We build end-of-line packing machines and sell them from a catalogue to food and consumer-goods plants. Their small packing lines still stack cartons by hand, and they ask us for a collaborative palletizing robot cell with its own infeed conveyor.

1. Volume: 200 a year. Middle price: cost matters, but so does a machine that lasts.
2. Rating: 30 kg at the arm's end, made up of cartons up to 25 kg and 5 kg for whatever holds them. Reach 1,600 mm from the turning axis to the centre of a level load.
3. Cartons from 300 x 250 x 200 to 430 x 315 x 300 mm, closed tops, at least 8 a minute, placed within 5 mm.
4. Two pallets of 1,100 x 1,100 x 150 mm, one filling while the other is changed. Stacks up to 1,300 mm above the floor, pallet included. It must know whether a pallet is in place.
5. Cartons arrive from the customer's line on rollers 730 mm above the floor, 10 mm up or down.
6. Pallets and conveyor included, it stands on 3.5 x 3.5 m.
7. It is moved by a forklift with adjustable forks up to 150 x 60 mm, and weighs under 550 kg.
8. Supply: 230 V single phase, 16 A; air at 6 bar, at most 400 l/min.
9. Dry, dusty halls, two shifts a day. Arm and controls to IP54.
10. ISO 10218. After a stop the carton must stay held, and one person must be able to free the arm with the mains off.
11. Tool face to ISO 9409-1-50-4-M6, so that customers can fit their own tools.

We have a welding and sheet-metal shop, machining, coating and an assembly hall, with suppliers for castings, forgings, mouldings, extrusions, gears, electronics and cut soft goods.

# The design

**Reaching the far corner of the pallet**

1. **Pallets flank a T-shaped base.** The spine is 900 mm wide and each pallet stands against it, so the far carton decides the arm. The smallest carton in the outer corner has its centre √(420² + 1,425²) = 1,486 mm from the turning axis.

2. **Fixed column, shoulder at 1,227 mm.** The links are 873 and 718 mm, 1,591 together, and the tool runs 172 mm beside the turning axis. At that far carton the wrist can go 595 mm above or below the shoulder. The suction face hangs 341 mm below the wrist, so it works from 291 to 1,481 mm. The brief needs 350 to 1,300. A lifting column would add a guide, a drive and moving cables for height that nobody asked for. A gantry would have to span both pallets, 3.1 m, and its posts would stand in the forklift's way.

3. **Five axes.** Cartons stay level, so base, shoulder, elbow, wrist pitch and tool turn are enough. A sixth small drive has 1.39 kg of gear, motor and brake alone, which at full reach costs the shoulder 1.39 × 9.81 × 1.591 = 22 N m. That is over half of the margin found below.

**Carrying 30 kg at full stretch**

4. **Shoulder and elbow torque.** The load asks 30 × 9.81 × 1.591 = 468 N m of the shoulder and 211 of the elbow. With the arm's own weight and the gripper as built, I estimate 725 and 269.

| Axis | Motor × ratio × efficiency | Rated | Needed |
|---|---|---|---|
| Shoulder | 7 × 161 × 0.7 = 789 N m | 760 | 725 |
| Elbow | 2.8 × 161 × 0.7 = 316 N m | 280 | 269 |
| Wrist pitch | 0.8 × 161 × 0.7 = 90 N m | 64 | 57 at 25° tilt |

   The base shares the shoulder's drive and the tool turn shares the wrist's: three drive sizes serve five joints. The shoulder brake holds 10 × 161 = 1,610 N m.

5. **The loaded pad stays within 25° of level.** Held upright, a full carton would ask about 135 N m of a wrist that peaks at 120. The controller enforces the limit, which saves a larger wrist at the end of the arm.

6. **Hollow strain wave gears.** Each joint is one stack round a central tube: gear, motor, brake, encoders, board. Power, bus and two 6 mm air tubes pass through bores of 26, 21 and 14 mm. Planetary gears with motors alongside would push the hoses outside, where cartons catch them. A crossed roller bearing in each gear carries the next link.

7. **Aluminium link tubes, 114.3 × 5 and 90 × 4.** Under 30 kg at full reach they bend about 2.5 mm at the wrist: 294 × (1,591³ − 718³)/(3EI) for the upper one, plus 294 × 718³/(3EI) for the forearm. The tubes are bonded on spigots, with eight screws an end. Gear wind-up comes on top; the controller must correct both.

8. **Column of 200 × 8 square tube.** At the shoulder's peak of 1,100 N m it is stressed to only 3 MPa. Stiffness counts: its tilt, ML/EI, moves the load by 0.2 mm. Its walls also stand close under the arm's ring of bolts.

**Standing still and being lifted**

9. **Welded tube base.** The nearest tipping line runs from the spine's front corner to the wing, 623 mm from the axis. The load tips with 30 × 9.81 × 0.977 = 288 N m, and the outer arm adds about 100. An estimated 350 kg of base, column and cabinet holds back at least 1,700. Four M12 anchors take shoves and hard stops. Two fork pockets, 182 × 82 mm inside, cross the spine 523 mm apart and are part of the frame. Four sensors in the base see the pallets' blocks.

**Holding cartons of different sizes**

10. **One foam pad of 375 × 280 mm with 24 ports.** At 0.6 bar of vacuum, 24 ports of 40 mm pull 1,810 N against the carton's 245 N. Centred under the pad, the smallest carton covers 16 ports, or 1,206 N; self-closing valves shut the rest. Separate suction cups would need setting for each carton size. Two chambers have an ejector each, and the two use 340 l/min.

11. **Two conveyor zones.** One carton waits while the first runs against the stop. Rollers at 76 mm pitch keep three under a 250 mm carton. Their tops are at 728 mm, and threaded feet set the height. Two side guides along the waiting zone slide in slots to suit cartons 250 to 315 mm wide, and are set slightly wider at the infeed. They come no nearer than 1,400 mm to the turning axis: the largest carton, drawn about 100 mm short of the stop, sweeps 1,384 mm as the base turns, and guides beside it would block that turn until it is lifted over them. They stand 46 to 86 mm above the rollers: over the carton sensors' beams and well under the top of the smallest carton.

**Power, stopping and release**

12. **48 V in the arm**, from a 3 kW supply in the cabinet, keeps mains out of the joints. A stop drops two contactors and the rail that feeds gate drivers and brakes. The air valve is open without power, so the carton stays held. A desk button with a buffer battery releases one brake at a time.

**How 200 a year is made**

- Shells: six aluminium sand castings a machine, each on one core, milled at three openings. Cutting the shoulder shell from solid would start with over 25 kg of metal; die-casting tools for six shapes don't pay at this volume. Bores carry 2.5 mm of stock, and cored corners are rounded by 3 mm.
- Foot, lids, casings, flanges and shafts: turned. Bearing and press seats on the shafts are ground.
- Base, column and stand: sawn steel tube and laser-cut plate, welded and powder coated. The column head is ground after welding, because it carries the arm's seat.
- Cabinet, shroud, rails and side guides: laser-cut, bent sheet. Edges that hands meet are broken by 0.3 mm.
- Gripper housing and chamber plate: milled, as thin skins and thick screw seats sit side by side.
- Bought: gears, motors, brakes, encoders, bearings, seals, ejectors, rollers, sensors, screen and cabinet devices.

**Assembly and service**

1. Weld and coat base, column, cabinet and stand.
2. Bolt the column down with eight M16, then fit shroud and cabinet.
3. Wire the switchboard on the bench, pass it through the door opening, and hang the door.
4. Build each joint on the bench, from its motor outward.
5. Fit the arm plates, then build the arm from the foot outward, threading leads and air tubes.
6. Fit the gripper, close the lids, place the conveyor, set its side guides and teach the pick point.

For service, radial screws under the rubber rings of the first four joints part the links. With a ring nut off, output flange, wire tube and gear draw out without breaking a structural bond.

**Check against the brief**

| Need | Verdict |
|---|---|
| 30 kg | Torques within rating by estimate, to be tested. Missed by the gripper: it comes to about 6 kg with its flange, over its 5 kg share; an aluminium stem saves 0.6 kg, if its weaker welds pass an endurance test, and the gripper's plates must lose the rest |
| Reach 1,600 mm | Met: √(1,591² + 172²) = 1,600 mm. An upper tube 8 mm shorter would cover every carton place, but stop at 1,592 mm |
| Stack 1,300 mm | Met: 1,481 mm at the worst corner |
| 8 a minute | To be tested; six moves with an 85° turn of the base take 6.2 s of the 7.5 s, but the farthest corner asks for about 113°. While someone changes a pallet, the slowed arm will stack fewer than 8. That stays open: the buyer must say whether 8 may be an average over the whole pallet |
| Within 5 mm | To be tested, with gear wind-up. The side guides leave a carton 2 mm of play on each side; without them nothing would line it up for the gripper. From the waiting zone it runs about 550 mm on open rollers to the stop, and its drift there is to be tested too |
| Carton sizes | Met on calculated grip; leaky board to be tested |
| Two pallets | Met for room and detection: each bay is 1,465 mm long and has two sensors. Changing one while the arm fills the other depends on the scanners and safety tests below |
| Line height | Met: 728 mm, adjustable by 22 mm down and 30 mm up on the feet's stems |
| Floor space | Met: 3.10 × 2.82 m |
| Forks | Met for the station, with its arm; the free-standing conveyor has no pockets and is moved separately, with the forks under its long braces, 187 mm above the floor |
| Under 550 kg | Estimated at 433 to 463 kg, to be weighed |
| 16 A | Not shown yet: 3,300/230 = 14.3 A, but both supplies at full output and an assumed 92 % efficiency would draw 15.3 A; their data sheets must confirm efficiency and power factor |
| Air | Met: 340 l/min for the gripper; a blow gun on the second air fitting would come on top, and must be throttled to the 60 l/min that are left or shut off while the gripper works; the model has neither yet |
| IP54 | To be tested on arm and desk. Missed by the cabinet, which is open below and stands on the deck without a seal; it needs a flange and seal all round its foot, and sealed cable entries |
| ISO 10218, stop, release | Missed for work beside people; stop, release and the contact forces that set the speed there are to be tested. An 85° turn in 1.2 s swings a far carton at 1.8 m/s on average, so safety scanners must slow the arm before anyone comes within its reach. The safety relay can only stop it; a safety controller must take its place and watch the lower speed. The scanners' fields and a safe reading of the joints' speeds have to be worked out |
| Tool face | Met on bolt circle, 31.5 mm recess, pin and outside, which is turned to 63 mm over a height of 6 mm; at 70 mm, tools that locate on the outer rim wouldn't fit. The output screws' heads lie 6.5 mm deep and clear such a tool, though their counterbores notch the rim in eight places |
| Price | Not costed; quotes for castings and bought parts must show before release that it lands in the middle |

Three weak spots stay open. Shoulder and elbow gears work near their mean-load limits, so at full reach and load over two shifts they are wear parts. Their life has to be worked out with the gear maker from the real mix of loads and reaches; if it is too short for a machine that lasts, these joints need larger gears. A break at the shoulder spigot's root would drop the arm. Its wall is 10.5 mm thick, for an estimated 52 MPa where 7.5 mm would see 67, and it still needs a fatigue test. Nothing stores vacuum if the air supply itself fails. An air tank with non-return valve and pressure switch must give the arm time to set the carton down; its size has to be worked out.

The lighter gripper, the cabinet's seals, the scanners with their safety controller, the blow gun's throttle or shut-off valve and the air tank are not in the model yet, and release waits for them all.

design.py (build123d, millimetres) builds the pieces and their assembly, and ends with product, the parts list, where each made piece names the folder of its shop programs. Its other words: bodies: what moves as one, the first standing still; joins: how the copies of a body hold; joints: a tree, each at 0 in the pose drawn; after: joints that move first; holds_by: the pair that keeps a setting, or hand, or load; stops: copies that meet at the end of a range; couples: gears, screws, belts and cables; cables: drawn only; order: each copy with the way it comes from, and how far; show: about six seconds of the product at work; yearly: how many are made in a year; spec: the ratings, loads, sizes and flows of such a product; drives: what moves each axis; tools: tool points with their payload; unit: two parts of one bought reducer or screw. Part 1 of 5:

FILE: design.py
"""Collaborative carton palletizer: a five-axis arm for 30 kg and 1600 mm, on a fixed column, with cabinet and infeed conveyor."""

import math
from dataclasses import dataclass
from functools import cache
from typing import NamedTuple

from build123d import *


class Screws(NamedTuple):
    """A circle of screws: thread, length, count, pitch circle and the angle of the first."""
    m: float
    length: float
    count: int
    circle: float = 0
    start: float = 0


class Bearing(NamedTuple):
    name: str
    bore: float
    d: float
    width: float


# ---------------------------------------------------------------- standard sizes
PITCH = {2: 0.4, 2.5: 0.45, 3: 0.5, 4: 0.7, 5: 0.8, 6: 1, 8: 1.25, 10: 1.5, 12: 1.75, 16: 2}
TAP_DRILL = {2: 1.6, 2.5: 2.05, 3: 2.5, 4: 3.3, 5: 4.2, 6: 5, 8: 6.8, 10: 8.5, 12: 10.2, 16: 14}
CLEAR = {2: 2.4, 2.5: 2.9, 3: 3.4, 4: 4.5, 5: 5.5, 6: 6.6, 8: 9, 10: 11, 12: 13.5, 16: 17.5}
CAP_HEAD = {2: (3.8, 1.5), 2.5: (4.5, 2), 3: (5.5, 2.5), 4: (7, 3), 5: (8.5, 4), 6: (10, 5), 8: (13, 6), 10: (16, 8), 12: (18, 10), 16: (24, 14)}  # ISO 4762: head, key
BUTTON_HEAD = {4: (7.6, 2.2, 2.5), 5: (9.5, 2.75, 3), 6: (10.5, 3.3, 4)}  # ISO 7380: head, height, key
SUNK_HEAD = {3: (6.72, 2), 4: (8.96, 2.5), 5: (11.2, 3), 6: (13.44, 4)}  # ISO 10642: head, key
SINK = 0.3  # countersunk heads lie this far under the surface
WASHER = {6: (6.4, 12, 1.6), 16: (17, 30, 3)}  # ISO 7089: bore, outside, thickness
LOCK_NUT = {4: (7, 3.2, 5), 6: (10, 5.2, 7)}  # ISO 7040: flats, height of the hexagon and in all
CLINCH_HOLE, CLINCH_BODY = {4: 5.4, 5: 6.4}, {4: 7.9, 5: 8.7}
DRILL_POINT, LEAD_IN, EDGE = 118, 0.5, 0.3
SHORT_CUT = 50  # shorter cuts end a flange or a relief, where no hand comes
HUB_PRESS, INNER_RING_PRESS, RING_PRESS, BUSH_PRESS, RUBBER_PRESS = 0.04, 0.01, 0.02, 0.1, 0.2
HUB_SWELL = 0.02  # a wave adapter's pilot grows so much when it is pressed onto its shaft
RING_PLAY, GLUE_PLAY, PILOT_PLAY, DOWEL_PLAY, DISC_PLAY = 0.015, 0.06, 0.06, 0.03, 0.2
GEAR_PLAY, PLATE_PLAY = 0.01, 0.02  # of the pilots that centre a wave generator in its gear, within about 0.02 in all
GLAND_DEPTH, GLAND_WIDTH = 0.75, 1.4  # of an O-ring in a face, in cords

# ---------------------------------------------------------------- base
BASE_FRONT, WING_FRONT, BASE_BACK = -935, 530, 820
SPINE_HALF, WING_HALF = 450, 740
RAIL, RAIL_WALL, RAIL_CORNER, DECK_T = 90, 4, 6, 5
DECK_Z = RAIL + DECK_T
DECK_EDGE = 0.5  # the chamfer round both faces
FORK_W, FORK_X = 190, (-323, 200)
BEARER_Y = 130
TAB_W, TAB_L, TAB_ROOT, TAB_TIP, TAB_T, TAB_Y, TAB_HOLE_AT = 90, 72, 55, 25, 5, 300, 46
PALLET, PALLET_BLOCK, PALLET_SENSOR_M, PALLET_SENSOR_L = 1100, 100, 18, 50
PALLET_SENSOR_X, PALLET_SENSOR_Y = WING_FRONT - PALLET / 2, SPINE_HALF + PALLET_BLOCK / 2  # they face a seated pallet's middle and corner blocks
DECK_HOLE_D, DECK_HOLES = 20, [(PALLET_SENSOR_X, -188), (PALLET_SENSOR_X, 188), (330, 0)]  # sensor leads
LEAD_HOLE_D, DECK_EARTH = PALLET_SENSOR_M - 1, (-450, 0)

# ---------------------------------------------------------------- column
PAD_W, PAD_T = 340, 20
COLUMN_W, COLUMN_WALL, COLUMN_CORNER = 200, 8, 12
COLUMN_FOOT_W, COLUMN_HEAD_W, COLUMN_PLATE_T, COLUMN_HEAD_T, COLUMN_BORE = 320, 290, 20, 19.5, 160  # the head is ground flat after welding
COLUMN_BOLTS = [(sx * a, sy * b) for sx in (-1, 1) for sy in (-1, 1) for a, b in ((135, 70), (70, 135))]
GUSSET_W, GUSSET_H, GUSSET_T, GUSSET_NOSE = 55, 160, 8, 12
COLUMN_CABLE_D, COLUMN_CABLE_Z = 25, 640
ARM_PLATE_BOLTS = [(sx * a, sy * b) for sx in (-1, 1) for sy in (-1, 1) for a, b in ((125, 95), (95, 125))]
ARM_PLATE_BORE = 60
HEAD_DOWEL, HEAD_DOWEL_L, HEAD_DOWEL_IN, HEAD_DOWELS = 10, 40, 13, [(0, -115), (0, 115)]  # in blind holes, under the arm's foot

# ---------------------------------------------------------------- cabinet and pedestal
TOP_Z = 1020
COLLAR_W, COLLAR_T, ARM_PLATE_W, ARM_PLATE_T = 312, 8, 290, 19.5
COLUMN_TOP = TOP_Z + 2  # the collar clears the shroud, which takes no load from the arm
SHEET, SHEET_R, LIP, FLOOR_LIP, SEAM, WELD_GAP = 1.5, 1.5, 30, 48, 2, 0.15
CABINET_X, CABINET_L, CABINET_HALF, CABINET_H = -898, 597, 250, TOP_Z - DECK_Z
FRONT_H, SLOPE, CORNER_L, CORNER_W = 672, 40, 35, 45
DOOR_U, DOOR_V, DOOR_SHOULDER, DOOR_GAP, DOOR_DEPTH = (70, 541), (48, 877), 667, 3, 14  # u runs back from the front, v up from the deck
JAMB_DEPTH, JAMB_LAP, GASKET_T = 16, 20, 3
HINGE_V, HINGE_W, HINGE_H, HINGE_T, HINGE_R, DOOR_SWING = (202, 718), 78, 54, 12, 7, 120
HINGE_SCREWS = [(24, -15), (24, 15)]
VENT_U, VENT_V, VENT_W, VENT_T, VENT_HOLE, VENT_SLATS = 395, (177, 675), 148.5, 18, 116, 10
VENT_BACK, VENT_THREAD, MAT_T = 10, 9.5, 3
FAN_W, FAN_T, FAN_SCREWS = 120, 40, 105  # 120 mm fan with its guard
LATCH_AT, LATCH_W, LATCH_H, LATCH_T, CAM_L, CAM_T = (128, 326), 28, 88, 8, 52, 3
LATCH_TURN, LATCH_LUG = 90, 30  # degrees
AIR_U, AIR_V = 50, (70, 113)
GLAND_V, ISOLATOR_V, LAMP_U, LAMP_Y, LAMP_D = 150, 417, 453, 140, 62
PANEL_HOLE, PANEL_M = 22.5, 22  # IEC 60947-5-1 panel hole
SCREEN_W, SCREEN_H, SCREEN_T, SCREEN_S, SCREEN_WINDOW = 380, 294, 7, 239, (346, 260)  # s runs up the slope
GLASS = (308, 232, 2)
SCREEN_SCREWS = [(x, y) for x in (-182, 182) for y in (-100, 100)]
BUTTON_S, BUTTON_PITCH = 45, 75
SHROUD_SEAM_X, SHROUD_BACK_X = -50, 233
FLOOR_SCREW_Y, FLOOR_M, FLOOR_HOLE, ROOF_SCREW_Y = 214, 5, 6.6, 234
CABINET_SCREW_X, SHROUD_SIDE_SCREWS, SHROUD_BACK_SCREW_X = (-790, -480), 45, (-10, 70)
PEG, PEG_HEAD, PEG_THREAD, PEG_SLOT = (7, 2), (11, 2.7), 7, 7.4  # DIN 923 M5 shoulder screws, which the shroud's sides slide under
ROOF_SIDE_SCREWS, ROOF_BACK_SCREW_X = 80, (0, 190)
EARTH_M, DOOR_STUD, BACK_STUD = 6, (VENT_U + 67, VENT_V[1]), (160, 760)
PASS_D, PASS_V, BACK_GLAND_V = 40, (70, COLUMN_CABLE_Z - DECK_Z), 70  # cable ways
GROMMETS = {"Grommet": (PASS_D, SHEET, 28), "Deck grommet": (DECK_HOLE_D, DECK_T, 16), "Rail grommet": (LEAD_HOLE_D, RAIL_WALL, 12),
            "Column grommet": (COLUMN_CABLE_D, COLUMN_WALL, 21)}  # hole, wall, bore

# ---------------------------------------------------------------- switchboard
PLATE_AT, PLATE_W, PLATE_H, PLATE_T, PLATE_STANDOFF = (305, 370), 410, 580, 2, 12
PLATE_SCREWS = [(x, y) for x in (-190, 190) for y in (-275, 275)]
DIN_Y, DIN_L, DIN_W, DIN_H, DIN_SCREWS = 205, 390, 35, 7.5, (-185, 0, 185)  # EN 60715 rail
DIN_DEVICES = {"Breaker": (-157, 36, 85, 70), "Supply 24 V": (-113, 40, 125, 113), "Safety relay": (-76, 22.5, 99, 114), "Contactor": (-37, 45, 77, 86),
               "IO module": (75, 72, 90, 60), "Terminal block": (146, 60, 60, 48)}  # place, width, height, depth
CONTACTOR_PITCH = 48
PLATE_DEVICES = {"Controller": ((-70, 45), 200, 130, 60), "Brake chopper": ((130, 45), 70, 130, 60), "Supply 48 V": ((0, -125), 278, 178, 64),
                 "Air regulator": ((-145, -255), 44, 50, 95), "Air valve": ((-62, -255), 60, 30, 45), "Bus fuse": ((29, -255), 60, 40, 30),
                 "Buffer battery": ((128, -255), 76, 56, 110)}  # place, width, height, depth
DEVICE_EAR = 14

# ---------------------------------------------------------------- arm
SHOULDER_Z, UPPER_ARM, FOREARM, UPPER_ANGLE, FORE_ANGLE = 1227, 873, 718, 46.3, -42.9
SHOULDER_Y, UPPER_Y, FORE_Y, TOOL_Y = -127, -217, -42, -172
FOOT_D, FOOT_W, FOOT_LUG, FOOT_CORNER, FOOT_T, FOOT_H = 278, 250, 136, 10, 19, 36.5
FOOT_BORE, FOOT_DOWEL, FOOT_BOLT_HEAD, FOOT_SCREWS = 60, 8, 10.5, Screws(10, 25, 8, 230, 22.5)
JOINT_GAP, SPLINE_PROUD, TOOL_RIM = 2, 3, 4
FLAT_RING_T, FLAT_RING_SHORT, FLAT_RING_GRIP, FLAT_RING_STRETCH, SEAL_LIP, SEAL_LIP_PRESS = 2, 1.5, 0.8, 0.03, 0.8, 0.3
LID_T, LID_SPIGOT, LID_SKIN, LID_EDGE, RIM_W, RIM_L, LID_CORD, GLAND_L = 6, 5, 3, 1.5, 9, 12, 1.5, 2.1
LID_SCREW = Screws(3, 12, 3, 0, 60)
PRY_D, PRY_REACH, PRY_DEPTH, PRY_ANGLES = 10, 3.5, 1.5, (90, 270)  # notches for a screwdriver under each lid's rim
BLEND, CAST_STOCK = 3, 2.5
RIB_GROOVE, RIB_DEPTH, RIB_PITCH, RIB_COUNT = 6, 4, 12, 7
RIB_EDGE, PAD_DRAFT = 0.5, 1.5  # the chamfer on each rib, and the degrees by which the flat rises to its middle
TUBE_COLLAR_L = 14
SEAT_RELIEF, BRIM_RECESS, CASING_PILOT = 0.6, 2, 1.5  # the shell pilots the motor casing, and the casing the reducer
CLOCK_PIN, CLOCK_PIN_L, CLOCK_PIN_IN, CLOCK_PIN_PLAY = 4, 10, 6, 0.1
MOTOR_RING_T, OUTPUT_RING_T, RING_NUT_T, RING_NUT_WALL, RING_NUT_PITCH, SET_SCREW = 4, 3, 3, 2, 0.5, (2.5, 4)
HEAD_W, HEAD_H, HEAD_FOOT, BOARD_T, DISC_FLOAT = 16, 11, 9, 1.6, 1
AIR_D, DATA_D, AIR_LANE, WRIST_DATA_LANE = 6, 3, 3.3, 4.8  # tubes and bus lead, and how far off the joints' axes they lie
LEAD_ANGLE, STANDOFF_ANGLES, STANDOFF_TIP = 45, (90, 160, 245, 305), 4.5
SINK_X, SINK_Y, SINK_LEG, SINK_SHELF, SINK_FILLET = (-38, -10), (22, 62), 10, 7, 5.5  # the heat sink under a large board's transistors
SINK_SCREW, SINK_SCREW_PITCH, GAP_PAD_T, GAP_PAD_SHEET = (4, 40), 16, 1.2, 1.5  # the pad as squeezed, and as cut
TIE_W, TIE_T, TIE_HOLE = 2.5, 1, 3
SIGNAL_Y, SIGNAL_Z, BUS_PLUG_H = {"brake": -10, "encoder": 0.3, "thermistor": 11.2}, 2.2, 5  # the small sockets


class Plug(NamedTuple):
    """A keyed plug that lies on a board"""
    pitch: float
    height: float  # of its leads
    depth: float  # from the socket's mouth to its contacts
    proud: float  # how far it stands out of the socket
    stroke: float  # and how much more before it is pushed home
    lead: float
    live: int = 0  # the side of its plus pole, with the mouth toward +x


XT90, XT30 = Plug(10.9, 5, 24.6, 16, 9, 4.6, -1), Plug(5, 2.6, 13.1, 10, 5.5, 2.4, 1)  # 45 and 15 A, twice that at the peak
MINI_FIT_SR, MR60, MR30 = Plug(10, 6, 20, 14, 13, 3.4), Plug(6, 4, 15, 12, 7, 2.5), Plug(3.5, 2.6, 13.2, 10, 5.5, 1.6)  # 50, 30 and 15 A


class Socket(NamedTuple):
    """Its mouth faces along x, so that plug and stroke lie over the board and clear of the shell."""
    plug: Plug
    x: float
    y: float
    way: int
    tie: tuple = None  # where its leads and the bus lead are tied down


@dataclass(frozen=True)
class Board:
    name: str
    d: float
    bore: float
    circle: float
    flat: float  # the straight edge toward the port, where leads and tubes go down
    motor: Socket
    tube: Socket  # 48 V, to the wire tube
    port: Socket  # and to the shell's port
    bus: tuple  # the upright sockets of the bus lead, to tube and port
    signal_x: float  # the mouths of the small sockets


@dataclass(frozen=True)
class Size:
    """One size of joint drive. z runs from the shell's output face toward its lid"""
    number: int
    ratio: int
    ratings: tuple  # motor N m, motor W, brake N m
    grams: tuple  # reducer, stator, rotor, brake
    reducer_d: float
    ring: tuple  # the crossed roller bearing's outer ring, from and to
    spline_d: float
    cup_d: float
    web: tuple  # the wave generator's web, from and to
    flange_d: float
    flange_t: float
    socket_d: float
    lip_d: float  # where the joint's seal runs on the shell's face
    face_seals: tuple  # bores of the O-rings to motor casing and output flange, and their cord
    casing_d: float
    casing_t: float
    stator_d: float
    gap_d: float
    stack: float
    end_turn: float
    bearing: Bearing
    seal: tuple  # outside, width
    shaft_bore: float
    nose_d: float
    rotor_seat: float
    adapter: tuple  # pilot, flange, flange's thickness
    plate_t: float
    notch: float  # for the motor's leads
    brake: tuple  # outside, length
    tube_bearing: Bearing
    tube: tuple  # outside, bore
    encoder_d: tuple  # motor ring, output ring
    standoff: float
    board: Board
    ring_screws: Screws
    output_screws: Screws
    radial_screws: Screws
    wave_screws: Screws
    plate_screws: Screws
    brake_screws: Screws

    bulkhead = property(lambda s: s.ring[1] + s.seal[1] + 1 + s.bearing.width)
    stack_z = property(lambda s: s.bulkhead + 2 + s.end_turn)
    casing_end = property(lambda s: s.stack_z + s.stack + s.end_turn + 3)
    plate_z = property(lambda s: s.casing_end - 2)
    plate_end = property(lambda s: s.casing_end + s.plate_t)
    brake_end = property(lambda s: s.plate_end + s.brake[1])
    shaft_end = property(lambda s: s.brake_end + 1 + MOTOR_RING_T)
    nut_z = property(lambda s: s.shaft_end + 1 + OUTPUT_RING_T)
    tube_end = property(lambda s: s.nut_z + RING_NUT_T)
    board_z = property(lambda s: s.plate_end + s.standoff)
    seat_z = property(lambda s: s.ring[1] + s.casing_t)
    flange_z = property(lambda s: -SPLINE_PROUD - s.flange_t)
    socket_depth = property(lambda s: -s.flange_z - JOINT_GAP)
    tail_d = property(lambda s: s.bearing.bore - 2)
    flat_at = property(lambda s: s.tail_d / 2 - 1)
    head_at = property(lambda s: s.encoder_d[0] / 2 + 0.5 + HEAD_FOOT / 2)
    lead_at = property(lambda s: s.stator_d / 2 - 3 - s.board.motor.plug.lead)  # where the leads leave the winding


LARGE_BOARD = Board("Large drive board", 150, 36, 136, 67, Socket(MINI_FIT_SR, 37.5, 42, 1), Socket(XT90, -30, -40, -1, (-42, 0)), Socket(XT90, 29, -31, 1, (57, -31)), ((-6, -59), (10, -59)), 55)
ELBOW_BOARD = Board("Elbow drive board", 120, 36, 108, 54, Socket(MR60, 16, 34, 1), Socket(XT30, -28, -25, -1, (-34, 0)), Socket(XT90, 17, -30, 1, (43, -30)), ((-7, -48), (9, -48)), 44)
SMALL_BOARD = Board("Small drive board", 80, 22, 66, 32, Socket(MR30, 14, 21, 1), Socket(XT30, -17.5, -19, -1, (-24, 1.5)), Socket(XT30, 14.5, -19, 1, (28.5, -19)), ((-3.8, -30), (8.6, -30)), 22.5)
SIZE_45 = Size(45, 160, (7, 1500, 10), (6500, 2100, 600, 950), 190, (7, 42), 155, 111, (9, 15), 168, 17, 190, 193.8, (162, 118, 1.5), 148, 8, 130, 80, 34, 7,
               Bearing("6810", 50, 65, 7), (60, 5), 34, 44, 54, (52, 78, 8), 8, 14, (100, 20), Bearing("6706", 30, 37, 4), (32, 26), (62, 46), 35, LARGE_BOARD,
               Screws(6, 55, 18, 180, 10), Screws(8, 20, 12, 140, 15), Screws(6, 25, 12), Screws(5, 12, 6, 66), Screws(4, 16, 4, 139, 10), Screws(4, 20, 3, 90, 60))
SIZE_32 = Size(32, 160, (2.8, 950, 4), (2900, 1100, 300, 600), 142, (6, 36), 112, 81, (7, 13), 132, 15, 154, 151, (118, 85, 1.5), 116, 7, 100, 62, 30, 7,
               Bearing("6808", 40, 52, 7), (48, 5), 29, 36, 44, (43, 64, 8), 8, 10, (82, 20), Bearing("6705", 25, 32, 4), (28, 21), (52, 38), 35, ELBOW_BOARD,
               Screws(5, 45, 12, 132, 15), Screws(6, 16, 12, 100, 15), Screws(6, 20, 12), Screws(4, 12, 6, 54), Screws(4, 16, 4, 108, 20), Screws(4, 20, 3, 72, 60))
SIZE_20 = Size(20, 160, (0.8, 400, 1.5), (810, 290, 70, 220), 90, (5, 22), 70, 49, (4, 8), 84, 12, 97, 94, (74, 52, 1), 72, 5, 60, 40, 24, 4,
               Bearing("6706", 30, 37, 4), (35, 3), 19, 24, 32, (28, 42, 5), 5, 6, (56, 15), Bearing("6703", 17, 23, 4), (18, 14), (36, 27), 30, SMALL_BOARD,
               Screws(3, 30, 12, 84, 15), Screws(4, 12, 8, 62, 22.5), Screws(4, 16, 8), Screws(3, 8, 4, 35), Screws(3, 10, 4, 66, 20), Screws(2.5, 16, 3, 49, 60))
SIZES = (SIZE_45, SIZE_32, SIZE_20)
TIES = {"Large cable tie": XT90, "Small cable tie": XT30}


@dataclass(frozen=True)
class Tube:
    d: float
    wall: float
    spigot_l: float
    spigot_bore: float
    screw_at: float
    screws: Screws
    root: float  # the radius at the spigot's root, and the tube's chamfer that clears it

    seat_d = property(lambda t: t.d - 2 * t.wall + TUBE_STOCK)
    spigot_d = property(lambda t: t.seat_d - BOND_PLAY)


TUBE_STOCK, BOND_PLAY, COLLAR_PLAY = 0.8, 0.15, 0.4  # drawn tube, bored and faced at both ends
UPPER_TUBE = Tube(114.3, 5, 50, 90, 28, Screws(6, 12, 8, 0, 22.5), 3)
FORE_TUBE = Tube(90, 4, 45, 68, 25, Screws(5, 10, 8, 0, 22.5), 1.5)


@dataclass(frozen=True)
class Shell:
    """A cast barrel along z with a side port along x."""
    d: float
    length: float
    wall: float
    port_d: float
    port_z: float
    port_end: float
    drive: Size = None  # the drive that it holds
    socket: Size = None  # the output flange that it takes
    tube: Tube = None
    band: tuple = None  # a slimmer foot: diameter, length, ramp
    pad: tuple = None  # a flat opposite the port: distance, width, from
    port_wall: float = 6  # the port's end wall, at its bore
    spigot_bore: float = None  # where its spigot is thicker than the tube's other one

    rim_d = property(lambda s: s.d - 2 * RIM_W)
    seat_d = property(lambda s: s.drive.reducer_d if s.drive else s.socket.flange_d)
    seat_z = property(lambda s: s.drive.seat_z if s.drive else s.socket.socket_depth)
    neck_d = property(lambda s: s.drive.casing_d + 3 if s.drive else s.seat_d - 16)
    neck_end = property(lambda s: s.seat_z + (s.drive.ring_screws.length - s.seat_z + s.drive.ring[0] + 7 if s.drive else 6))
    port_bore = property(lambda s: s.spigot_bore or (s.tube.spigot_bore if s.tube else s.socket.flange_d - 16))


J1_Z = COLUMN_TOP + COLLAR_T + ARM_PLATE_T + FOOT_H + JOINT_GAP
WRIST_Y, WRIST_DROP = -101, 88
TURRET = Shell(200, 240, 6, SIZE_45.socket_d, SHOULDER_Z - J1_Z, -SHOULDER_Y - JOINT_GAP, SIZE_45, SIZE_45, band=(196, 84, 5))  # its foot is only as slim as the reducer allows
SHOULDER = Shell(200, 174, 6, 160, SHOULDER_Y - UPPER_Y, 126, SIZE_45, tube=UPPER_TUBE, pad=(105, 90, 14), port_wall=14, spigot_bore=84)
ELBOW = Shell(154, 164, 5, 136, SHOULDER_Y - UPPER_Y, 84, SIZE_32, tube=UPPER_TUBE)
KNUCKLE = Shell(154, 164, 5, 104, FORE_Y - SHOULDER_Y - JOINT_GAP, 86, socket=SIZE_32, tube=FORE_TUBE)
PITCH_SHELL = Shell(102, 118, 4, 94, FORE_Y - WRIST_Y, 55, SIZE_20, tube=FORE_TUBE)
TURN_SHELL = Shell(102, 141, 4, SIZE_20.socket_d, WRIST_DROP, WRIST_Y - TOOL_Y - JOINT_GAP, SIZE_20, SIZE_20, band=(97, 30, 2.5), pad=(54, 40, 46))
UPPER_TUBE_L, FORE_TUBE_L = UPPER_ARM - SHOULDER.port_end - ELBOW.port_end, FOREARM - KNUCKLE.port_end - PITCH_SHELL.port_end

# ---------------------------------------------------------------- gripper
TOOL_SCREWS, TOOL_RECESS, TOOL_PIN, TOOL_FACE_D = Screws(6, 16, 4, 50, 45), (31.5, 4), 6, 63  # ISO 9409-1-50-4-M6
TOOL_SPIGOT, TOOL_SINK = 6, 2  # the height of the rim that tools may locate on, and how much deeper the output screws lie there
TOOL_PIN_AT, TOOL_PIN_PLAY, TOOL_Z = (TOOL_SCREWS.circle / 2, 0), 0.2, SIZE_20.flange_z - TOOL_RECESS[1]
STEM_D, STEM_WALL, STEM_L, STEM_FLANGE_D, STEM_FLANGE_T, STEM_BORE = 35, 5, 138, 68, 8, 22
STEM_BEVEL = 4  # at both ends of the tube; the welds fill it
TOOL_ENGAGED = TOOL_SCREWS.length - STEM_FLANGE_T
BUSH_Z, BUSH_L, STEM_SEAL_SQUEEZE = 0.5 - TOOL_RECESS[1], 15, 0.9
HOUSING_L, HOUSING_W, HOUSING_H, HOUSING_WALL, HOUSING_ROOF, HOUSING_POST, HOUSING_CORNER = 290, 160, 37, 3, 8, 20, 3
HOUSING_BAND, HOUSING_SKIN = 72, 3  # the roof is thick only under the stem
HOUSING_SCREW_L, HOUSING_SCREW_HEAD = 35, 10
HOUSING_SCREWS = [(x * (HOUSING_L - HOUSING_POST) / 2, y * (HOUSING_W - HOUSING_POST) / 2) for x in (-1, 1) for y in (-1, 1)]
PAD_L, PAD_WIDTH, PAD_CORNER, CHAMBER_T, CHAMBER_FLOOR, CHAMBER_RIM, CHAMBER_RIB = 375, 280, 4, 15, 3.5, 12, 20
SEAL_T, SEAL_SHEET, VALVE_PLATE_T, FOAM_T = 1.2, 1.5, 3, 20  # the gasket as squeezed, and as cut
TONGUE_W, POCKET_CORNER = 17.5, 8.5
PORTS = [(x, y) for x in (-150, -92, -34, 34, 92, 150) for y in (-99, -33, 33, 99)]
PORT_D, VALVE_M, CHAMBER_SCREW_L = 40, 10, 10
RIM_X, RIM_Y = (PAD_L - CHAMBER_RIM) / 2, (PAD_WIDTH - CHAMBER_RIM) / 2
CHAMBER_SCREWS = [(x, y) for x in (-RIM_X, -90, 0, 90, RIM_X) for y in (-RIM_Y, RIM_Y)] + [(x, y) for x in (-RIM_X, 0, RIM_X) for y in (-45, 20)]
EJECTOR_X, EJECTOR, EJECTOR_SCREW_X, EJECTOR_PORT = 68, (90, 32, 24), 37, 12
EJECTOR_SEAL, EJECTOR_GROOVE = (14, 1.5), (18.2, 1.15)  # bore and cord, outside and depth
DROP_SENSOR_Y, DROP_SENSOR_EYE, SWITCH_AT = 55, 15, (-68, 50)
PLUG_AT, ROOF_PLUG_AT = [[(sx * x, sy * y) for x, y in places for sx in (-1, 1) for sy in (-1, 1)] for places in ([(162, 84), (90, 120)], [(50, 42)])]  # spare ports in plate and housing
SILENCER_D, SILENCER_Y, SILENCER_Z = 12, (-42, 42), 16
CARTON = (430, 315, 300)

# ---------------------------------------------------------------- conveyor
# Two zones, each with a motor roller and round belts: the first runs a carton against the stop, the second holds the next one back.
# Its feet, like the base's tabs, are anchored to the floor on site.
CONVEYOR_X, CONVEYOR_Y, CONVEYOR_L, CONVEYOR_HALF = 818, TOOL_Y, 990, 250
CHANNEL_Z, CHANNEL_H, CHANNEL_W, CHANNEL_T = 620, 100, 35, 3
ROLLER_D, ROLLER_Z, ROLLER_PITCH, ROLLER_COUNT, AXLE_D = 50, 703, 76, 13, 12
STOP_H, STOP_LIP, STOP_FOOT, STOP_SCREW_X = 173, 20, 45, 25
ZONES, MOTOR_ROLLERS, ROLLER_DRIVE = (range(1, 8), range(8, ROLLER_COUNT + 1)), (4, 10), (1.4, 3.5, 917)  # rated and peak N m, degrees a second: 0.4 m/s
BELT_D, BELT_ROOT, BELT_GRIP, GROOVES, AXLE_THREAD = 4, 41, 0.2, (12, 26), 14  # the grooves lie so far from the near end
STOP_LUG, LUG_SCREWS_X = (56, 26, 6), (STOP_SCREW_X, 45)
GUIDE_L, GUIDE_H, GUIDE_FOOT, GUIDE_T, GUIDE_LIFT, GUIDE_PLAY = 400, 40, 155, 2, 54, 2  # side guides, over the sensors' beams and under the smallest carton's top
GUIDE_SLOT, GUIDE_SLOT_AT, GUIDE_SPACER_D = 40, 125, 16
GUIDE_X, GUIDE_SCREWS_X = 782, (642, 922)  # in the second zone, beyond the circle that a carton sweeps from the pick point
LEG, LEG_WALL, LEG_X, LEG_HALF, LEG_Z, BRACE_Z = 40, 2, (1022, 1654), 250, 72, 207
LEG_PLATE, LEG_SCREW_X, LEG_SCREW_Y, PLUG_T = (160, 70, 8), 60, 269, 12
FOOT_PAD_D, FOOT_PAD_H = 90, 24
EYE_BEAM, EYE_D, EYE, EYE_FOOT, EYES_X = 7, 10, (12, 18, 50), 6, (0, 545)  # a carton sensor at the stop's face and one at the second zone's end
HUB_X, HUB, HUB_SCREW_X = 400, (60, 24, 26), 40  # the box that their leads and the motor rollers' plug into


# ================================================================ features
def sin(degrees):
    return math.sin(math.radians(degrees))


def cos(degrees):
    return math.cos(math.radians(degrees))


def tan(degrees):
    return math.tan(math.radians(degrees))


BOTTOM, TOP = (Align.CENTER, Align.CENTER, Align.MIN), (Align.CENTER, Align.CENTER, Align.MAX)


def outline(*points, on=Plane.XY):
    """A sketch through the corners; a third number chamfers that corner."""
    corners = []
    for before, here, after in zip(points[-1:] + points[:-1], points, points[1:] + points[:1]):
        p = Vector(here[:2])
        corners += [p + (Vector(q[:2]) - p).normalized() * here[2] for q in (before, after)] if len(here) > 2 else [p]
    if sum(a.cross(b).Z for a, b in zip(corners, corners[1:] + corners[:1])) < 0:
        corners.reverse()
    with BuildSketch(on) as sketch:
        Polygon(*corners, align=None)
    return sketch.sketch


def half_section(*points):
    """The section of a turned piece, as (diameter, z) or (diameter, z, chamfer)."""
    return outline(*[(p[0] / 2, *p[1:]) for p in points], on=Plane.XZ)


@cache
def turned(*points):
    with BuildPart() as piece:
        revolve(half_section(*points), Axis.Z)
    return piece.part


def ring(bore, d, z0, z1):
    return turned((bore, z0), (d, z0), (d, z1), (bore, z1))


def spots(screws, circle=None):
    """x and y of each screw of a circle."""
    return [(cos(a) * (circle or screws.circle) / 2, sin(a) * (circle or screws.circle) / 2) for a in angles(screws)]


def polar(r, angle):
    return r * cos(angle), r * sin(angle)


def angles(screws):
    return [screws.start + k * 360 / screws.count for k in range(screws.count)]


def facing_up(points, z=0):
    return [Pos(x, y, z) for x, y in points]


def facing_down(points, z=0):
    return [Pos(x, y, z) * Rot(180, 0, 0) for x, y in points]


def facing_out(screws, d, z):
    return [Rot(0, 0, a) * Pos(d / 2, 0, z) * Rot(0, 90, 0) for a in angles(screws)]


def frame(origin, x, z):
    return Location(Plane(origin, x_dir=x, z_dir=z))


def tap_depths(m, engaged):
    """Depth of the thread and of the drilled hole, for a screw that goes in so far."""
    thread = round(engaged + 1.5 * PITCH[m] + 0.2, 1)
    return thread, round(thread + 2 * PITCH[m], 1)


def drill_point(d):
    return d / 2 / tan(DRILL_POINT / 2)


class Bore(BasePartObject):
    """A hole down from each location; its section is (diameter, depth) pairs."""

    def __init__(self, *section):
        super().__init__(turned((0, 1), (section[0][0], 1), *[(d, -z) for d, z in section], *[(0, -section[-1][1])] * bool(section[-1][0])), mode=Mode.SUBTRACT)


def plain_hole(d, depth):
    Bore((d, depth))


def tapped_hole(m, engaged):
    thread, drilled = tap_depths(m, engaged)
    Bore((m, thread), (TAP_DRILL[m], thread), (TAP_DRILL[m], drilled), (0, drilled + drill_point(TAP_DRILL[m])))


def drilled_hole(d, depth):
    Bore((d, depth), (0, depth + drill_point(d)))


def reamed_hole(d, engaged):
    """Blind, for a pin that goes in so far."""
    drill = d - 0.2
    Bore((d, engaged + 1), (drill, engaged + 1), (drill, engaged + 2), (0, engaged + 2 + drill_point(drill)))


def counterbore_d(m):
    return {2: 4.3, 2.5: 5, 3: 6, 4: 7.6, 5: 9.5, 6: 11, 8: 15, 10: 18, 12: 20}[m]


def counterbored_hole(m, head, depth):
    Bore((counterbore_d(m), head), (CLEAR[m], head), (CLEAR[m], depth))


def countersink_d(m):
    return round(SUNK_HEAD[m][0] + 2 * SINK, 2)


def countersunk_hole(m, depth):
    Bore((countersink_d(m) + 1, -0.5), (CLEAR[m], (countersink_d(m) - CLEAR[m]) / 2), (CLEAR[m], depth))


def setback(angle, t=SHEET, r=SHEET_R):
    return (r + t) * tan(abs(angle) / 2)


def flange(wall, a, b, angle, shape, t=SHEET, r=SHEET_R):
    """Bends a flange up (down, if angle is negative) from the edge a-b of a sheet wall, which lies to the edge's left.
    shape: its flat length, or its corners about the middle of the edge. Returns the flange's plane."""
    a, b = wall.from_local_coords(a), wall.from_local_coords(b)
    along, half = (a - b).normalized(), (a - b).length / 2
    hinge = Axis((a + b) / 2 + wall.z_dir * (t + r if angle > 0 else -r), along * math.copysign(1, angle))
    root = Face(Wire.make_polygon([a, b, b + wall.z_dir * t, a + wall.z_dir * t]))
    revolve(root, hinge, abs(angle))
    plane = Plane(hinge.position + ((a + b) / 2 - hinge.position).rotate(Axis((0, 0, 0), hinge.direction), abs(angle)), x_dir=along,
                  z_dir=wall.z_dir.rotate(Axis((0, 0, 0), hinge.direction), abs(angle)))
    corners = shape if isinstance(shape, list) else [(-half, 0), (half, 0), (half, shape), (-half, shape)]
    extrude(outline(*corners, on=plane), t, dir=plane.z_dir)
    return plane


def pierce(wall, points, d, t=SHEET):
    with Locations([Location(wall) * Pos(x, y, t) for x, y in points]):
        plain_hole(d, t + 0.1)


def broken(sheet, size, t=SHEET):
    """The sheet with its long cuts broken on both faces, or with size 0 as it leaves laser and brake. Round holes stay sharp for their nuts and fittings"""
    with BuildPart() as piece:
        add(sheet)
        cuts = piece.faces().filter_by(GeomType.PLANE).filter_by(lambda f: SHORT_CUT * t < f.area < f.outer_wire().length * t / 2)
        if size:
            chamfer(cuts.edges().filter_by(lambda e: e.length > t + 0.01), size)
    return piece.part


def rim_edges(piece, axis=Axis.Z, ends=(0, -1)):
    """The outlines of its end faces along that axis."""
    levels = piece.faces().filter_by(axis).group_by(axis)
    return [edge for end in ends for edge in max(levels[end], key=lambda f: f.area).outer_wire().edges()]


def box_tube(w, h, wall, corner, length):
    """Rectangular tube along x, about its middle: w along y, h along z."""
    with BuildPart() as tube:
        with BuildSketch(Plane.YZ):
            RectangleRounded(w, h, corner)
            RectangleRounded(w - 2 * wall, h - 2 * wall, corner - wall, mode=Mode.SUBTRACT)
        extrude(amount=length / 2, both=True)
    return tube.part


def square_plate(w, t, holes, d, bore=0, corner=4):
    with BuildPart() as plate:
        with BuildSketch():
            RectangleRounded(w, w, corner)
            with Locations(holes):
                Circle(d / 2, mode=Mode.SUBTRACT)
            if bore:
                Circle(bore / 2, mode=Mode.SUBTRACT)
        extrude(amount=t)
    return plate.part


# ================================================================ standard parts
def with_socket(body, top, key, depth):
    with BuildPart() as screw:
        add(body)
        with BuildSketch(Plane.XY.offset(top)):
            RegularPolygon(key / 2, 6, major_radius=False)
        extrude(amount=-depth, mode=Mode.SUBTRACT)
    return screw.part


@cache
def cap_screw(m, length):
    head, key = CAP_HEAD[m]
    return with_socket(turned((0, -length), (m, -length, m / 10), (m, 0), (head, 0), (head, m, m / 12), (0, m)), m, key, m * 0.55)


@cache
def button_screw(m, length):
    head, high, key = BUTTON_HEAD[m]
    return with_socket(turned((0, -length), (m, -length, m / 10), (m, 0), (head, 0), (head, high / 5), (head * 0.8, high * 0.7), (head / 2, high), (0, high)), high, key, high * 0.6)


@cache
def sunk_screw(m, length):
    head, key = SUNK_HEAD[m]
    return with_socket(turned((0, -length), (m, -length, m / 10), (m, (m - head) / 2), (head, 0), (0, 0)), 0, key, m * 0.4)


@cache
def set_screw(m, length):
    return with_socket(turned((0, -length), (m, -length, m / 8), (m, 0), (0, 0)), 0, m / 2, m * 0.6)


@cache
def shoulder_screw():
    (d, high), (head, head_h) = PEG, PEG_HEAD
    with BuildPart() as screw:
        add(turned((0, -PEG_THREAD), (FLOOR_M, -PEG_THREAD, 0.5), (FLOOR_M, 0), (d, 0), (d, high), (head, high), (head, high + head_h, 0.5), (0, high + head_h)))
        with Locations((0, 0, high + head_h)):
            Box(head, 1.2, head_h / 2, align=TOP, mode=Mode.SUBTRACT)
    return screw.part


@cache
def nut(m, flats, height):
    with BuildPart() as piece:
        with BuildSketch():
            RegularPolygon(flats / 2, 6, major_radius=False, rotation=30)
            Circle(m / 2, mode=Mode.SUBTRACT)
        extrude(amount=height)
    return piece.part


@cache
def lock_nut(m):
    flats, hexagon, height = LOCK_NUT[m]
    with BuildPart() as piece:
        add(nut(m, flats, hexagon))
        add(turned((m, hexagon), (0.94 * flats, hexagon), (0.8 * flats, height), (m, height)))
    return piece.part


def washer(m):
    return ring(*WASHER[m][:2], 0, WASHER[m][2])


def dowel(d, length):
    return turned((0, 0), (d, 0, d / 10), (d, length, d / 10), (0, length))


def diamond_pin(d, length, head):
    """Its head is relieved along x, so that it only stops the turn about the other pin."""
    with BuildPart() as pin:
        add(dowel(d, length))
        add(turned((0, d / 10), (d + RING_PRESS, d / 10), (d + RING_PRESS, length - head), (0, length - head)))  # p6 shank
        for side in (-1, 1):
            corners = [(d * 0.15, -d * 0.48), (d * 0.43, 0), (d * 0.15, d * 0.48), (d, d), (d, -d)]
            extrude(outline(*[(side * x, y) for x, y in corners], on=Plane.XY.offset(length - head)), head, mode=Mode.SUBTRACT)
    return pin.part


@cache
def o_ring(bore, cord):
    with BuildPart() as piece:
        Torus((bore + cord) / 2, cord / 2)
    return piece.part


def race_d(bearing):
    return bearing.bore + 0.35 * (bearing.d - bearing.bore)


def ball_track(bearing, play=0):
    """The face between the rings, with the row of balls as a ridge."""
    d, w = race_d(bearing) + play, bearing.width
    return [(d, 0), (d, w / 4), (d + w / 2, w / 2), (d, 3 * w / 4), (d, w)]


def inner_ring(bearing):
    return turned((bearing.bore, bearing.width, EDGE), (bearing.bore, 0, EDGE), *ball_track(bearing))


def outer_ring(bearing):
    return turned((bearing.d, bearing.width, EDGE), (bearing.d, 0, EDGE), *ball_track(bearing, 0.08))


def clinch_nut(m=5):
    return turned((m, -0.9), (CLINCH_HOLE[m], -0.9), (CLINCH_HOLE[m], 0), (CLINCH_BODY[m], 0), (CLINCH_BODY[m], 2), (m, 2))


def clinch_standoff():
    return ring(6, 8.7, 0, PLATE_STANDOFF)


# ================================================================ base
FORK_EDGES = [x + side * FORK_W / 2 for x in FORK_X for side in (-1, 1)]
LONG_RAIL_L, MIDDLE_RAIL_L, SHORT_RAIL_L = FORK_EDGES[0] - BASE_FRONT, FORK_EDGES[2] - FORK_EDGES[1], WING_FRONT - FORK_EDGES[3]
WING_BEAM_L, WING_PLATE_L = 2 * (WING_HALF - DECK_T), BASE_BACK - RAIL - WING_FRONT
MIDDLE_X, SHORT_X = FORK_EDGES[1] + MIDDLE_RAIL_L / 2, FORK_EDGES[3] + SHORT_RAIL_L / 2
SHROUD_FRONT_X = CABINET_X + CABINET_L + SEAM
SHROUD_SIDE_L = SHROUD_SEAM_X - SEAM / 2 - SHROUD_FRONT_X
SHROUD_SIDE_X = SHROUD_FRONT_X + SHROUD_SIDE_L / 2
FLOOR_SCREWS = [(x, side * FLOOR_SCREW_Y) for x in (*CABINET_SCREW_X, *SHROUD_BACK_SCREW_X) for side in (-1, 1)]
PEGS = [(SHROUD_SIDE_X + k * SHROUD_SIDE_SCREWS, side * FLOOR_SCREW_Y) for k in (-1, 1) for side in (-1, 1)]
ROOF_SCREWS = [(x, side * ROOF_SCREW_Y) for x in (SHROUD_SIDE_X - ROOF_SIDE_SCREWS, SHROUD_SIDE_X + ROOF_SIDE_SCREWS, *ROOF_BACK_SCREW_X) for side in (-1, 1)]


def base_tube(length, w=RAIL):
    return box_tube(w, RAIL, RAIL_WALL, RAIL_CORNER, length)


def mitred(length, ends):
    """A base tube whose -y side keeps its full length."""
    with BuildPart() as rail:
        add(base_tube(length))
        for end in ends:
            split(bisect_by=Plane((end * length / 2, -RAIL / 2, 0), z_dir=(-end, -1, 0)))
    return rail.part


def rail_side(xs):
    return [Pos(x, -RAIL / 2, 0) * Rot(90, 0, 0) for x in xs]


def sensor_seats(xs):
    """Tapped for a pallet sensor in the -y wall, with a hole for its lead in the other."""
    with Locations(rail_side(xs)):
        Bore((PALLET_SENSOR_M, RAIL / 2), (LEAD_HOLE_D, RAIL / 2), (LEAD_HOLE_D, RAIL + 1))


def make_front_rail():
    return mitred(2 * SPINE_HALF, (-1, 1))


def make_long_rail():
    return mitred(LONG_RAIL_L, (-1,))


def make_middle_rail():
    with BuildPart() as rail:
        add(base_tube(MIDDLE_RAIL_L))
        sensor_seats([PALLET_SENSOR_X - MIDDLE_X])
    return rail.part


def make_short_rail():
    return base_tube(SHORT_RAIL_L)


def make_bearer():
    return base_tube(MIDDLE_RAIL_L)


def make_fork_pocket():
    with BuildPart() as pocket:
        add(base_tube(2 * SPINE_HALF, FORK_W))
        chamfer(pocket.faces().filter_by(Axis.X).edges(), EDGE)
    return pocket.part


def make_wing_beam():
    with BuildPart() as beam:
        add(base_tube(WING_BEAM_L))
        sensor_seats([-PALLET_SENSOR_Y, PALLET_SENSOR_Y])
        with Locations(rail_side([0])):
            plain_hole(LEAD_HOLE_D, RAIL + 1)
    return beam.part


def make_cross_beam():
    with BuildPart() as beam:
        add(base_tube(2 * WING_HALF))
        chamfer(beam.faces().filter_by(Axis.X).edges(), EDGE)
        with Locations(rail_side([0])):
            plain_hole(LEAD_HOLE_D, RAIL + 1)
    return beam.part


def make_wing_plate():
    with BuildPart() as plate:
        Box(WING_PLATE_L, RAIL, DECK_T, align=BOTTOM)
    return plate.part


def deck_blank():
    side = [(BASE_FRONT, SPINE_HALF), (WING_FRONT, SPINE_HALF), (WING_FRONT, WING_HALF), (BASE_BACK, WING_HALF)]
    with BuildPart() as deck:
        extrude(outline(*side, *[(x, -y) for x, y in reversed(side)]), DECK_T)
        pierce(Plane.XY, DECK_HOLES, DECK_HOLE_D, DECK_T)
        pierce(Plane.XY, [*FLOOR_SCREWS, *PEGS, DECK_EARTH], FLOOR_M, DECK_T)  # M5
    return deck.part


def make_deck():
    with BuildPart() as deck:
        add(deck_blank())
        chamfer(rim_edges(deck), DECK_EDGE)
    return deck.part


def make_anchor_tab():
    half, rise = TAB_W / 2 - 2 * TAB_T, 2 * TAB_T
    with BuildPart() as tab:
        extrude(outline((0, -half), (TAB_L, -half), (TAB_L, half), (0, half)), TAB_T)
        for side in (-1, 1):
            root, tip = side * TAB_L / 2, -side * TAB_L / 2
            ends = [(0, side * half), (TAB_L, side * half)][::-side]
            flange(Plane.XY, *ends, 90, [(-root, 0), (-tip, 0), (-tip, TAB_TIP - rise), (-root * 0.8, TAB_ROOT - rise), (-root, TAB_ROOT - rise)], TAB_T, TAB_T)
        pierce(Plane.XY, [(TAB_HOLE_AT, 0)], CLEAR[12], TAB_T)
    return tab.part


@cache
def make_pallet_sensor():
    return turned((0, -PALLET_SENSOR_L), (16, -PALLET_SENSOR_L), (16, -40), (PALLET_SENSOR_M, -40), (PALLET_SENSOR_M, 0, 0.5), (0, 0))


# ================================================================ column
COLUMN_Z = DECK_Z + PAD_T + COLUMN_PLATE_T
COLUMN_L = COLUMN_TOP - COLUMN_HEAD_T - COLUMN_Z
COLUMN_HOLE = Pos(COLUMN_CABLE_Z - COLUMN_Z - COLUMN_L / 2, 0, COLUMN_W / 2)
DOWELS = [(-FOOT_SCREWS.circle / 2, 0), (FOOT_SCREWS.circle / 2, 0)]
ARM_BOLT_HEAD = 12.5


def make_column_pad():
    return square_plate(PAD_W, PAD_T, COLUMN_BOLTS, 16)  # M16


def make_column_foot():
    return square_plate(COLUMN_FOOT_W, COLUMN_PLATE_T, COLUMN_BOLTS, CLEAR[16], COLUMN_BORE)


def make_column_tube():
    with BuildPart() as column:
        add(box_tube(COLUMN_W, COLUMN_W, COLUMN_WALL, COLUMN_CORNER, COLUMN_L))
        with Locations(COLUMN_HOLE):
            plain_hole(COLUMN_CABLE_D, 2 * COLUMN_WALL)
    return column.part


def make_gusset():
    with BuildPart() as gusset:
        extrude(outline((0, 0, GUSSET_NOSE), (GUSSET_W, 0), (GUSSET_W, GUSSET_NOSE), (GUSSET_NOSE, GUSSET_H), (0, GUSSET_H)), GUSSET_T)
    return gusset.part


def make_column_head():
    with BuildPart() as head:
        add(square_plate(COLUMN_HEAD_W, COLUMN_HEAD_T, ARM_PLATE_BOLTS, 12, COLUMN_BORE))  # M12
        with Locations(facing_up(HEAD_DOWELS, COLUMN_HEAD_T)):
            drill, deep = HEAD_DOWEL - 0.2, HEAD_DOWEL_IN + 2  # reamed down to the drill's point
            Bore((HEAD_DOWEL, deep), (drill, deep), (0, deep + drill_point(drill)))
    return head.part


def make_collar_plate(edge=EDGE):
    with BuildPart() as plate:
        add(square_plate(COLLAR_W, COLLAR_T, ARM_PLATE_BOLTS + HEAD_DOWELS, CLEAR[12], COLUMN_BORE))
        if edge:
            chamfer(rim_edges(plate), edge)
    return plate.part


def arm_plate_blank():
    with BuildPart() as plate:
        with BuildSketch():
            RectangleRounded(ARM_PLATE_W, ARM_PLATE_W, 4)
            Circle(ARM_PLATE_BORE / 2, mode=Mode.SUBTRACT)
        extrude(amount=ARM_PLATE_T)
        with Locations(facing_up(ARM_PLATE_BOLTS, ARM_PLATE_T)):
            counterbored_hole(12, ARM_BOLT_HEAD, ARM_PLATE_T + 1)
        pierce(Plane.XY, spots(FOOT_SCREWS), FOOT_SCREWS.m, ARM_PLATE_T)
        pierce(Plane.XY, DOWELS, FOOT_DOWEL, ARM_PLATE_T)
        pierce(Plane.XY, HEAD_DOWELS, HEAD_DOWEL + DOWEL_PLAY, ARM_PLATE_T)
    return plate.part


def make_arm_plate():
    with BuildPart() as plate:
        add(arm_plate_blank())
        chamfer(rim_edges(plate), EDGE)
        with Locations(facing_up(ARM_PLATE_BOLTS, ARM_PLATE_T)):
            Bore((counterbore_d(12) + 2 * EDGE, 0), (counterbore_d(12), EDGE))
    return plate.part


# ================================================================ cabinet
CORNER_ANGLE = math.degrees(math.atan2(CORNER_W, CORNER_L))
CORNER_SPAN = math.hypot(CORNER_L, CORNER_W)
SLOPE_L, SLOPE_U = (CABINET_H - FRONT_H) / sin(SLOPE), (CABINET_H - FRONT_H) / tan(SLOPE)
BEND = setback(90)


def door_corners(grow):
    """The door's outline, so much outside the middle of its gap."""
    (u0, u1), (v0, v1) = (DOOR_U[0] - grow, DOOR_U[1] + grow), (DOOR_V[0] - grow, DOOR_V[1] + grow)
    shoulder = DOOR_SHOULDER + grow * (1 / cos(SLOPE) - tan(SLOPE))
    return [(u0, v0), (u1, v0), (u1, v1), (u0 + (v1 - shoulder) / tan(SLOPE), v1), (u0, shoulder)]


def under_desk(u):
    return FRONT_H + u * tan(SLOPE) - SHEET / cos(SLOPE) - WELD_GAP


def cabinet_side(way):
    """A side wall with its cut corner and floor flange, bent up (1) or down (-1)."""
    back = setback(CORNER_ANGLE)
    u0, top, span = CORNER_L + back, CABINET_H - SHEET - WELD_GAP, CORNER_SPAN - back - 0.6
    fold_top = under_desk(CORNER_L - back * cos(CORNER_ANGLE))
    half = (fold_top - BEND) / 2
    with BuildPart() as side:
        extrude(outline((u0, BEND), (CABINET_L, BEND), (CABINET_L, top), ((top - under_desk(0)) / tan(SLOPE), top), (u0, under_desk(u0))), SHEET)
        corner = flange(Plane.XY, (u0, fold_top), (u0, BEND), way * CORNER_ANGLE, [(-half, 0), (half, 0), (half - span * cos(CORNER_ANGLE) * tan(SLOPE), span), (-half, span)])
        pierce(corner, [(GLAND_V - BEND - half, CORNER_SPAN / 2 - back)], PANEL_HOLE)
        a, b = u0 + 10, CABINET_L - 4
        floor = flange(Plane.XY, (a, BEND), (b, BEND), way * 90, FLOOR_LIP - BEND)
        pierce(floor, [((a + b) / 2 - x + CABINET_X, CABINET_HALF - FLOOR_SCREW_Y - BEND) for x in CABINET_SCREW_X], FLOOR_HOLE)
    return side.part


def hinge_screws(side):
    """On the door (-1) or on the cabinet (1)."""
    return [(DOOR_U[1] + side * u, v + dv) for v in HINGE_V for u, dv in HINGE_SCREWS]


def vent_screws(v):
    return [(VENT_U + a * FAN_SCREWS / 2, v + b * FAN_SCREWS / 2) for a in (-1, 1) for b in (-1, 1)]


def make_door_side(edge=EDGE):
    with BuildPart() as side:
        add(cabinet_side(-1))
        extrude(outline(*door_corners(DOOR_GAP / 2)), SHEET, mode=Mode.SUBTRACT)
        pierce(Plane.XY, hinge_screws(1), CLINCH_HOLE[5])
        pierce(Plane.XY, [(AIR_U, v) for v in AIR_V], 12.5)
    return broken(side.part, edge)

def make_plain_side(edge=EDGE):
    with BuildPart() as side:
        add(cabinet_side(1))
        pierce(Plane.XY, [(PLATE_AT[0] + x, PLATE_AT[1] + y) for x, y in PLATE_SCREWS], 8.7)
    return broken(side.part, edge)


def make_desk(edge=EDGE):
    """Front, sloping desk and roof in one; y runs up the slope from the front's outer corner."""
    low, high, narrow = setback(90 - SLOPE), setback(SLOPE), CABINET_HALF - CORNER_W - 0.5
    with BuildPart() as desk:
        side = [(narrow, low), (narrow, low + 2 * EDGE), (CABINET_HALF, CORNER_L / cos(SLOPE)), (CABINET_HALF, SLOPE_L - high)]
        extrude(outline(*side, *[(-x, y) for x, y in reversed(side)]), SHEET)
        front = flange(Plane.XY, (-narrow, low), (narrow, low), SLOPE - 90, FRONT_H - low)
        roof = flange(Plane.XY, (CABINET_HALF, SLOPE_L - high), (-CABINET_HALF, SLOPE_L - high), -SLOPE, CABINET_L - SLOPE_U - high)
        with BuildSketch(), Locations((0, SCREEN_S)):
            RectangleRounded(*SCREEN_WINDOW, 3)
        extrude(amount=SHEET, mode=Mode.SUBTRACT)
        pierce(Plane.XY, [(x, SCREEN_S + y) for x, y in SCREEN_SCREWS], CLEAR[4])
        pierce(Plane.XY, [(k * BUTTON_PITCH, BUTTON_S) for k in range(-2, 3)], PANEL_HOLE)
        pierce(front, [(0, FRONT_H - low - ISOLATOR_V)], PANEL_HOLE)
        pierce(roof, [(y, LAMP_U - SLOPE_U - high) for y in (-LAMP_Y, LAMP_Y)], PANEL_HOLE)
    return broken(desk.part, edge)


def make_cabinet_back():
    half, top = CABINET_HALF - SHEET - WELD_GAP, CABINET_H - SHEET - WELD_GAP
    with BuildPart() as back:
        extrude(outline((-half, 0, 4), (half, 0, 4), (half, top), (-half, top)), SHEET)
        pierce(Plane.XY, [(0, v) for v in PASS_V], PASS_D)
        pierce(Plane.XY, [BACK_STUD], EARTH_M)
    return back.part


def tray(grow, depth, way):
    """A pan with the door's outline. Its corners are sealed before it is coated; they are drawn open"""
    corners = [Vector(c) for c in door_corners(grow - BEND)]
    with BuildPart() as pan:
        extrude(outline(*door_corners(grow - BEND)), SHEET)
        for a, b in zip(corners, corners[1:] + corners[:1]):
            relief = (b - a).normalized() * 1.5
            flange(Plane.XY, a + relief, b - relief, way * 90, depth - BEND)
    return pan.part


def make_door(edge=EDGE):
    with BuildPart() as door:
        add(tray(-DOOR_GAP / 2, DOOR_DEPTH, -1))
        pierce(Plane.XY, [(VENT_U, v) for v in VENT_V], VENT_HOLE)
        pierce(Plane.XY, [p for v in VENT_V for p in vent_screws(v)], CLEAR[4])
        pierce(Plane.XY, hinge_screws(-1), CLINCH_HOLE[5])
        pierce(Plane.XY, [LATCH_AT], PANEL_HOLE)
        pierce(Plane.XY, [DOOR_STUD], EARTH_M)
    return broken(door.part, edge)


def make_door_jamb():
    with BuildPart() as jamb:
        add(tray(DOOR_GAP / 2 + BEND, JAMB_DEPTH, 1))
        extrude(outline(*door_corners(-JAMB_LAP)), SHEET, mode=Mode.SUBTRACT)
    return jamb.part


def make_door_gasket():
    with BuildPart() as gasket:
        extrude(outline(*door_corners(DOOR_GAP / 2)), GASKET_T)
        extrude(outline(*door_corners(-JAMB_LAP + 6)), GASKET_T, mode=Mode.SUBTRACT)
    return gasket.part


SHROUD_H = CABINET_H - SHEET
SHROUD_BACK_L = SHROUD_BACK_X - SHROUD_SEAM_X - SEAM / 2


def make_shroud_side(edge=EDGE):
    """With its two roof screws out it slides away sideways, and opens the pedestal."""
    half = SHROUD_SIDE_L / 2
    with BuildPart() as side:
        extrude(outline((-half, BEND), (half, BEND), (half, SHROUD_H - BEND), (-half, SHROUD_H - BEND)), SHEET)
        floor = flange(Plane.XY, (-half, BEND), (half, BEND), -90, FLOOR_LIP - BEND)
        with BuildSketch(floor), Locations((0, CABINET_HALF - FLOOR_SCREW_Y - BEND + LIP / 2)), GridLocations(2 * SHROUD_SIDE_SCREWS, 0, 2, 1):
            SlotCenterToCenter(LIP, PEG_SLOT, rotation=90)
        extrude(amount=SHEET, mode=Mode.SUBTRACT)
        top = flange(Plane.XY, (half, SHROUD_H - BEND), (-half, SHROUD_H - BEND), -90, LIP - BEND)
        pierce(top, [(x, CABINET_HALF - ROOF_SCREW_Y - BEND) for x in (-ROOF_SIDE_SCREWS, ROOF_SIDE_SCREWS)], CLINCH_HOLE[5])
    return broken(side.part, edge)


def make_shroud_back(edge=EDGE):
    half, leg, high, start = CABINET_HALF - BEND, SHROUD_BACK_L - BEND, SHROUD_H / 2 - BEND, 12
    with BuildPart() as back:
        extrude(outline((-half, -high), (half, -high), (half, high), (-half, high)), SHEET)
        pierce(Plane.XY, [(0, BACK_GLAND_V - SHROUD_H / 2)], PANEL_HOLE)
        for side in (-1, 1):
            wall = flange(Plane.XY, (side * half, -side * high), (side * half, side * high), -90, leg)
            for end, wide, xs, y, d in ((-1, FLOOR_LIP, SHROUD_BACK_SCREW_X, FLOOR_SCREW_Y, FLOOR_HOLE), (1, LIP, ROOF_BACK_SCREW_X, ROOF_SCREW_Y, CLINCH_HOLE[5])):
                way = -side * end
                lip = flange(wall, *[(way * high, start), (way * high, leg)][::way], -90, wide - BEND)
                pierce(lip, [(way * ((start + leg) / 2 - (SHROUD_BACK_X - BEND - x)), CABINET_HALF - y - BEND) for x in xs], d)
    return broken(back.part, edge)


def make_shroud_roof(edge=EDGE):
    with BuildPart() as roof:
        extrude(outline((SHROUD_FRONT_X, -CABINET_HALF), (SHROUD_BACK_X, -CABINET_HALF, 1), (SHROUD_BACK_X, CABINET_HALF, 1), (SHROUD_FRONT_X, CABINET_HALF)), SHEET)
        with BuildSketch():
            RectangleRounded(COLUMN_HEAD_W + 6, COLUMN_HEAD_W + 6, 4)
        extrude(amount=SHEET, mode=Mode.SUBTRACT)
        pierce(Plane.XY, ROOF_SCREWS, CLEAR[5])
    return broken(roof.part, edge)
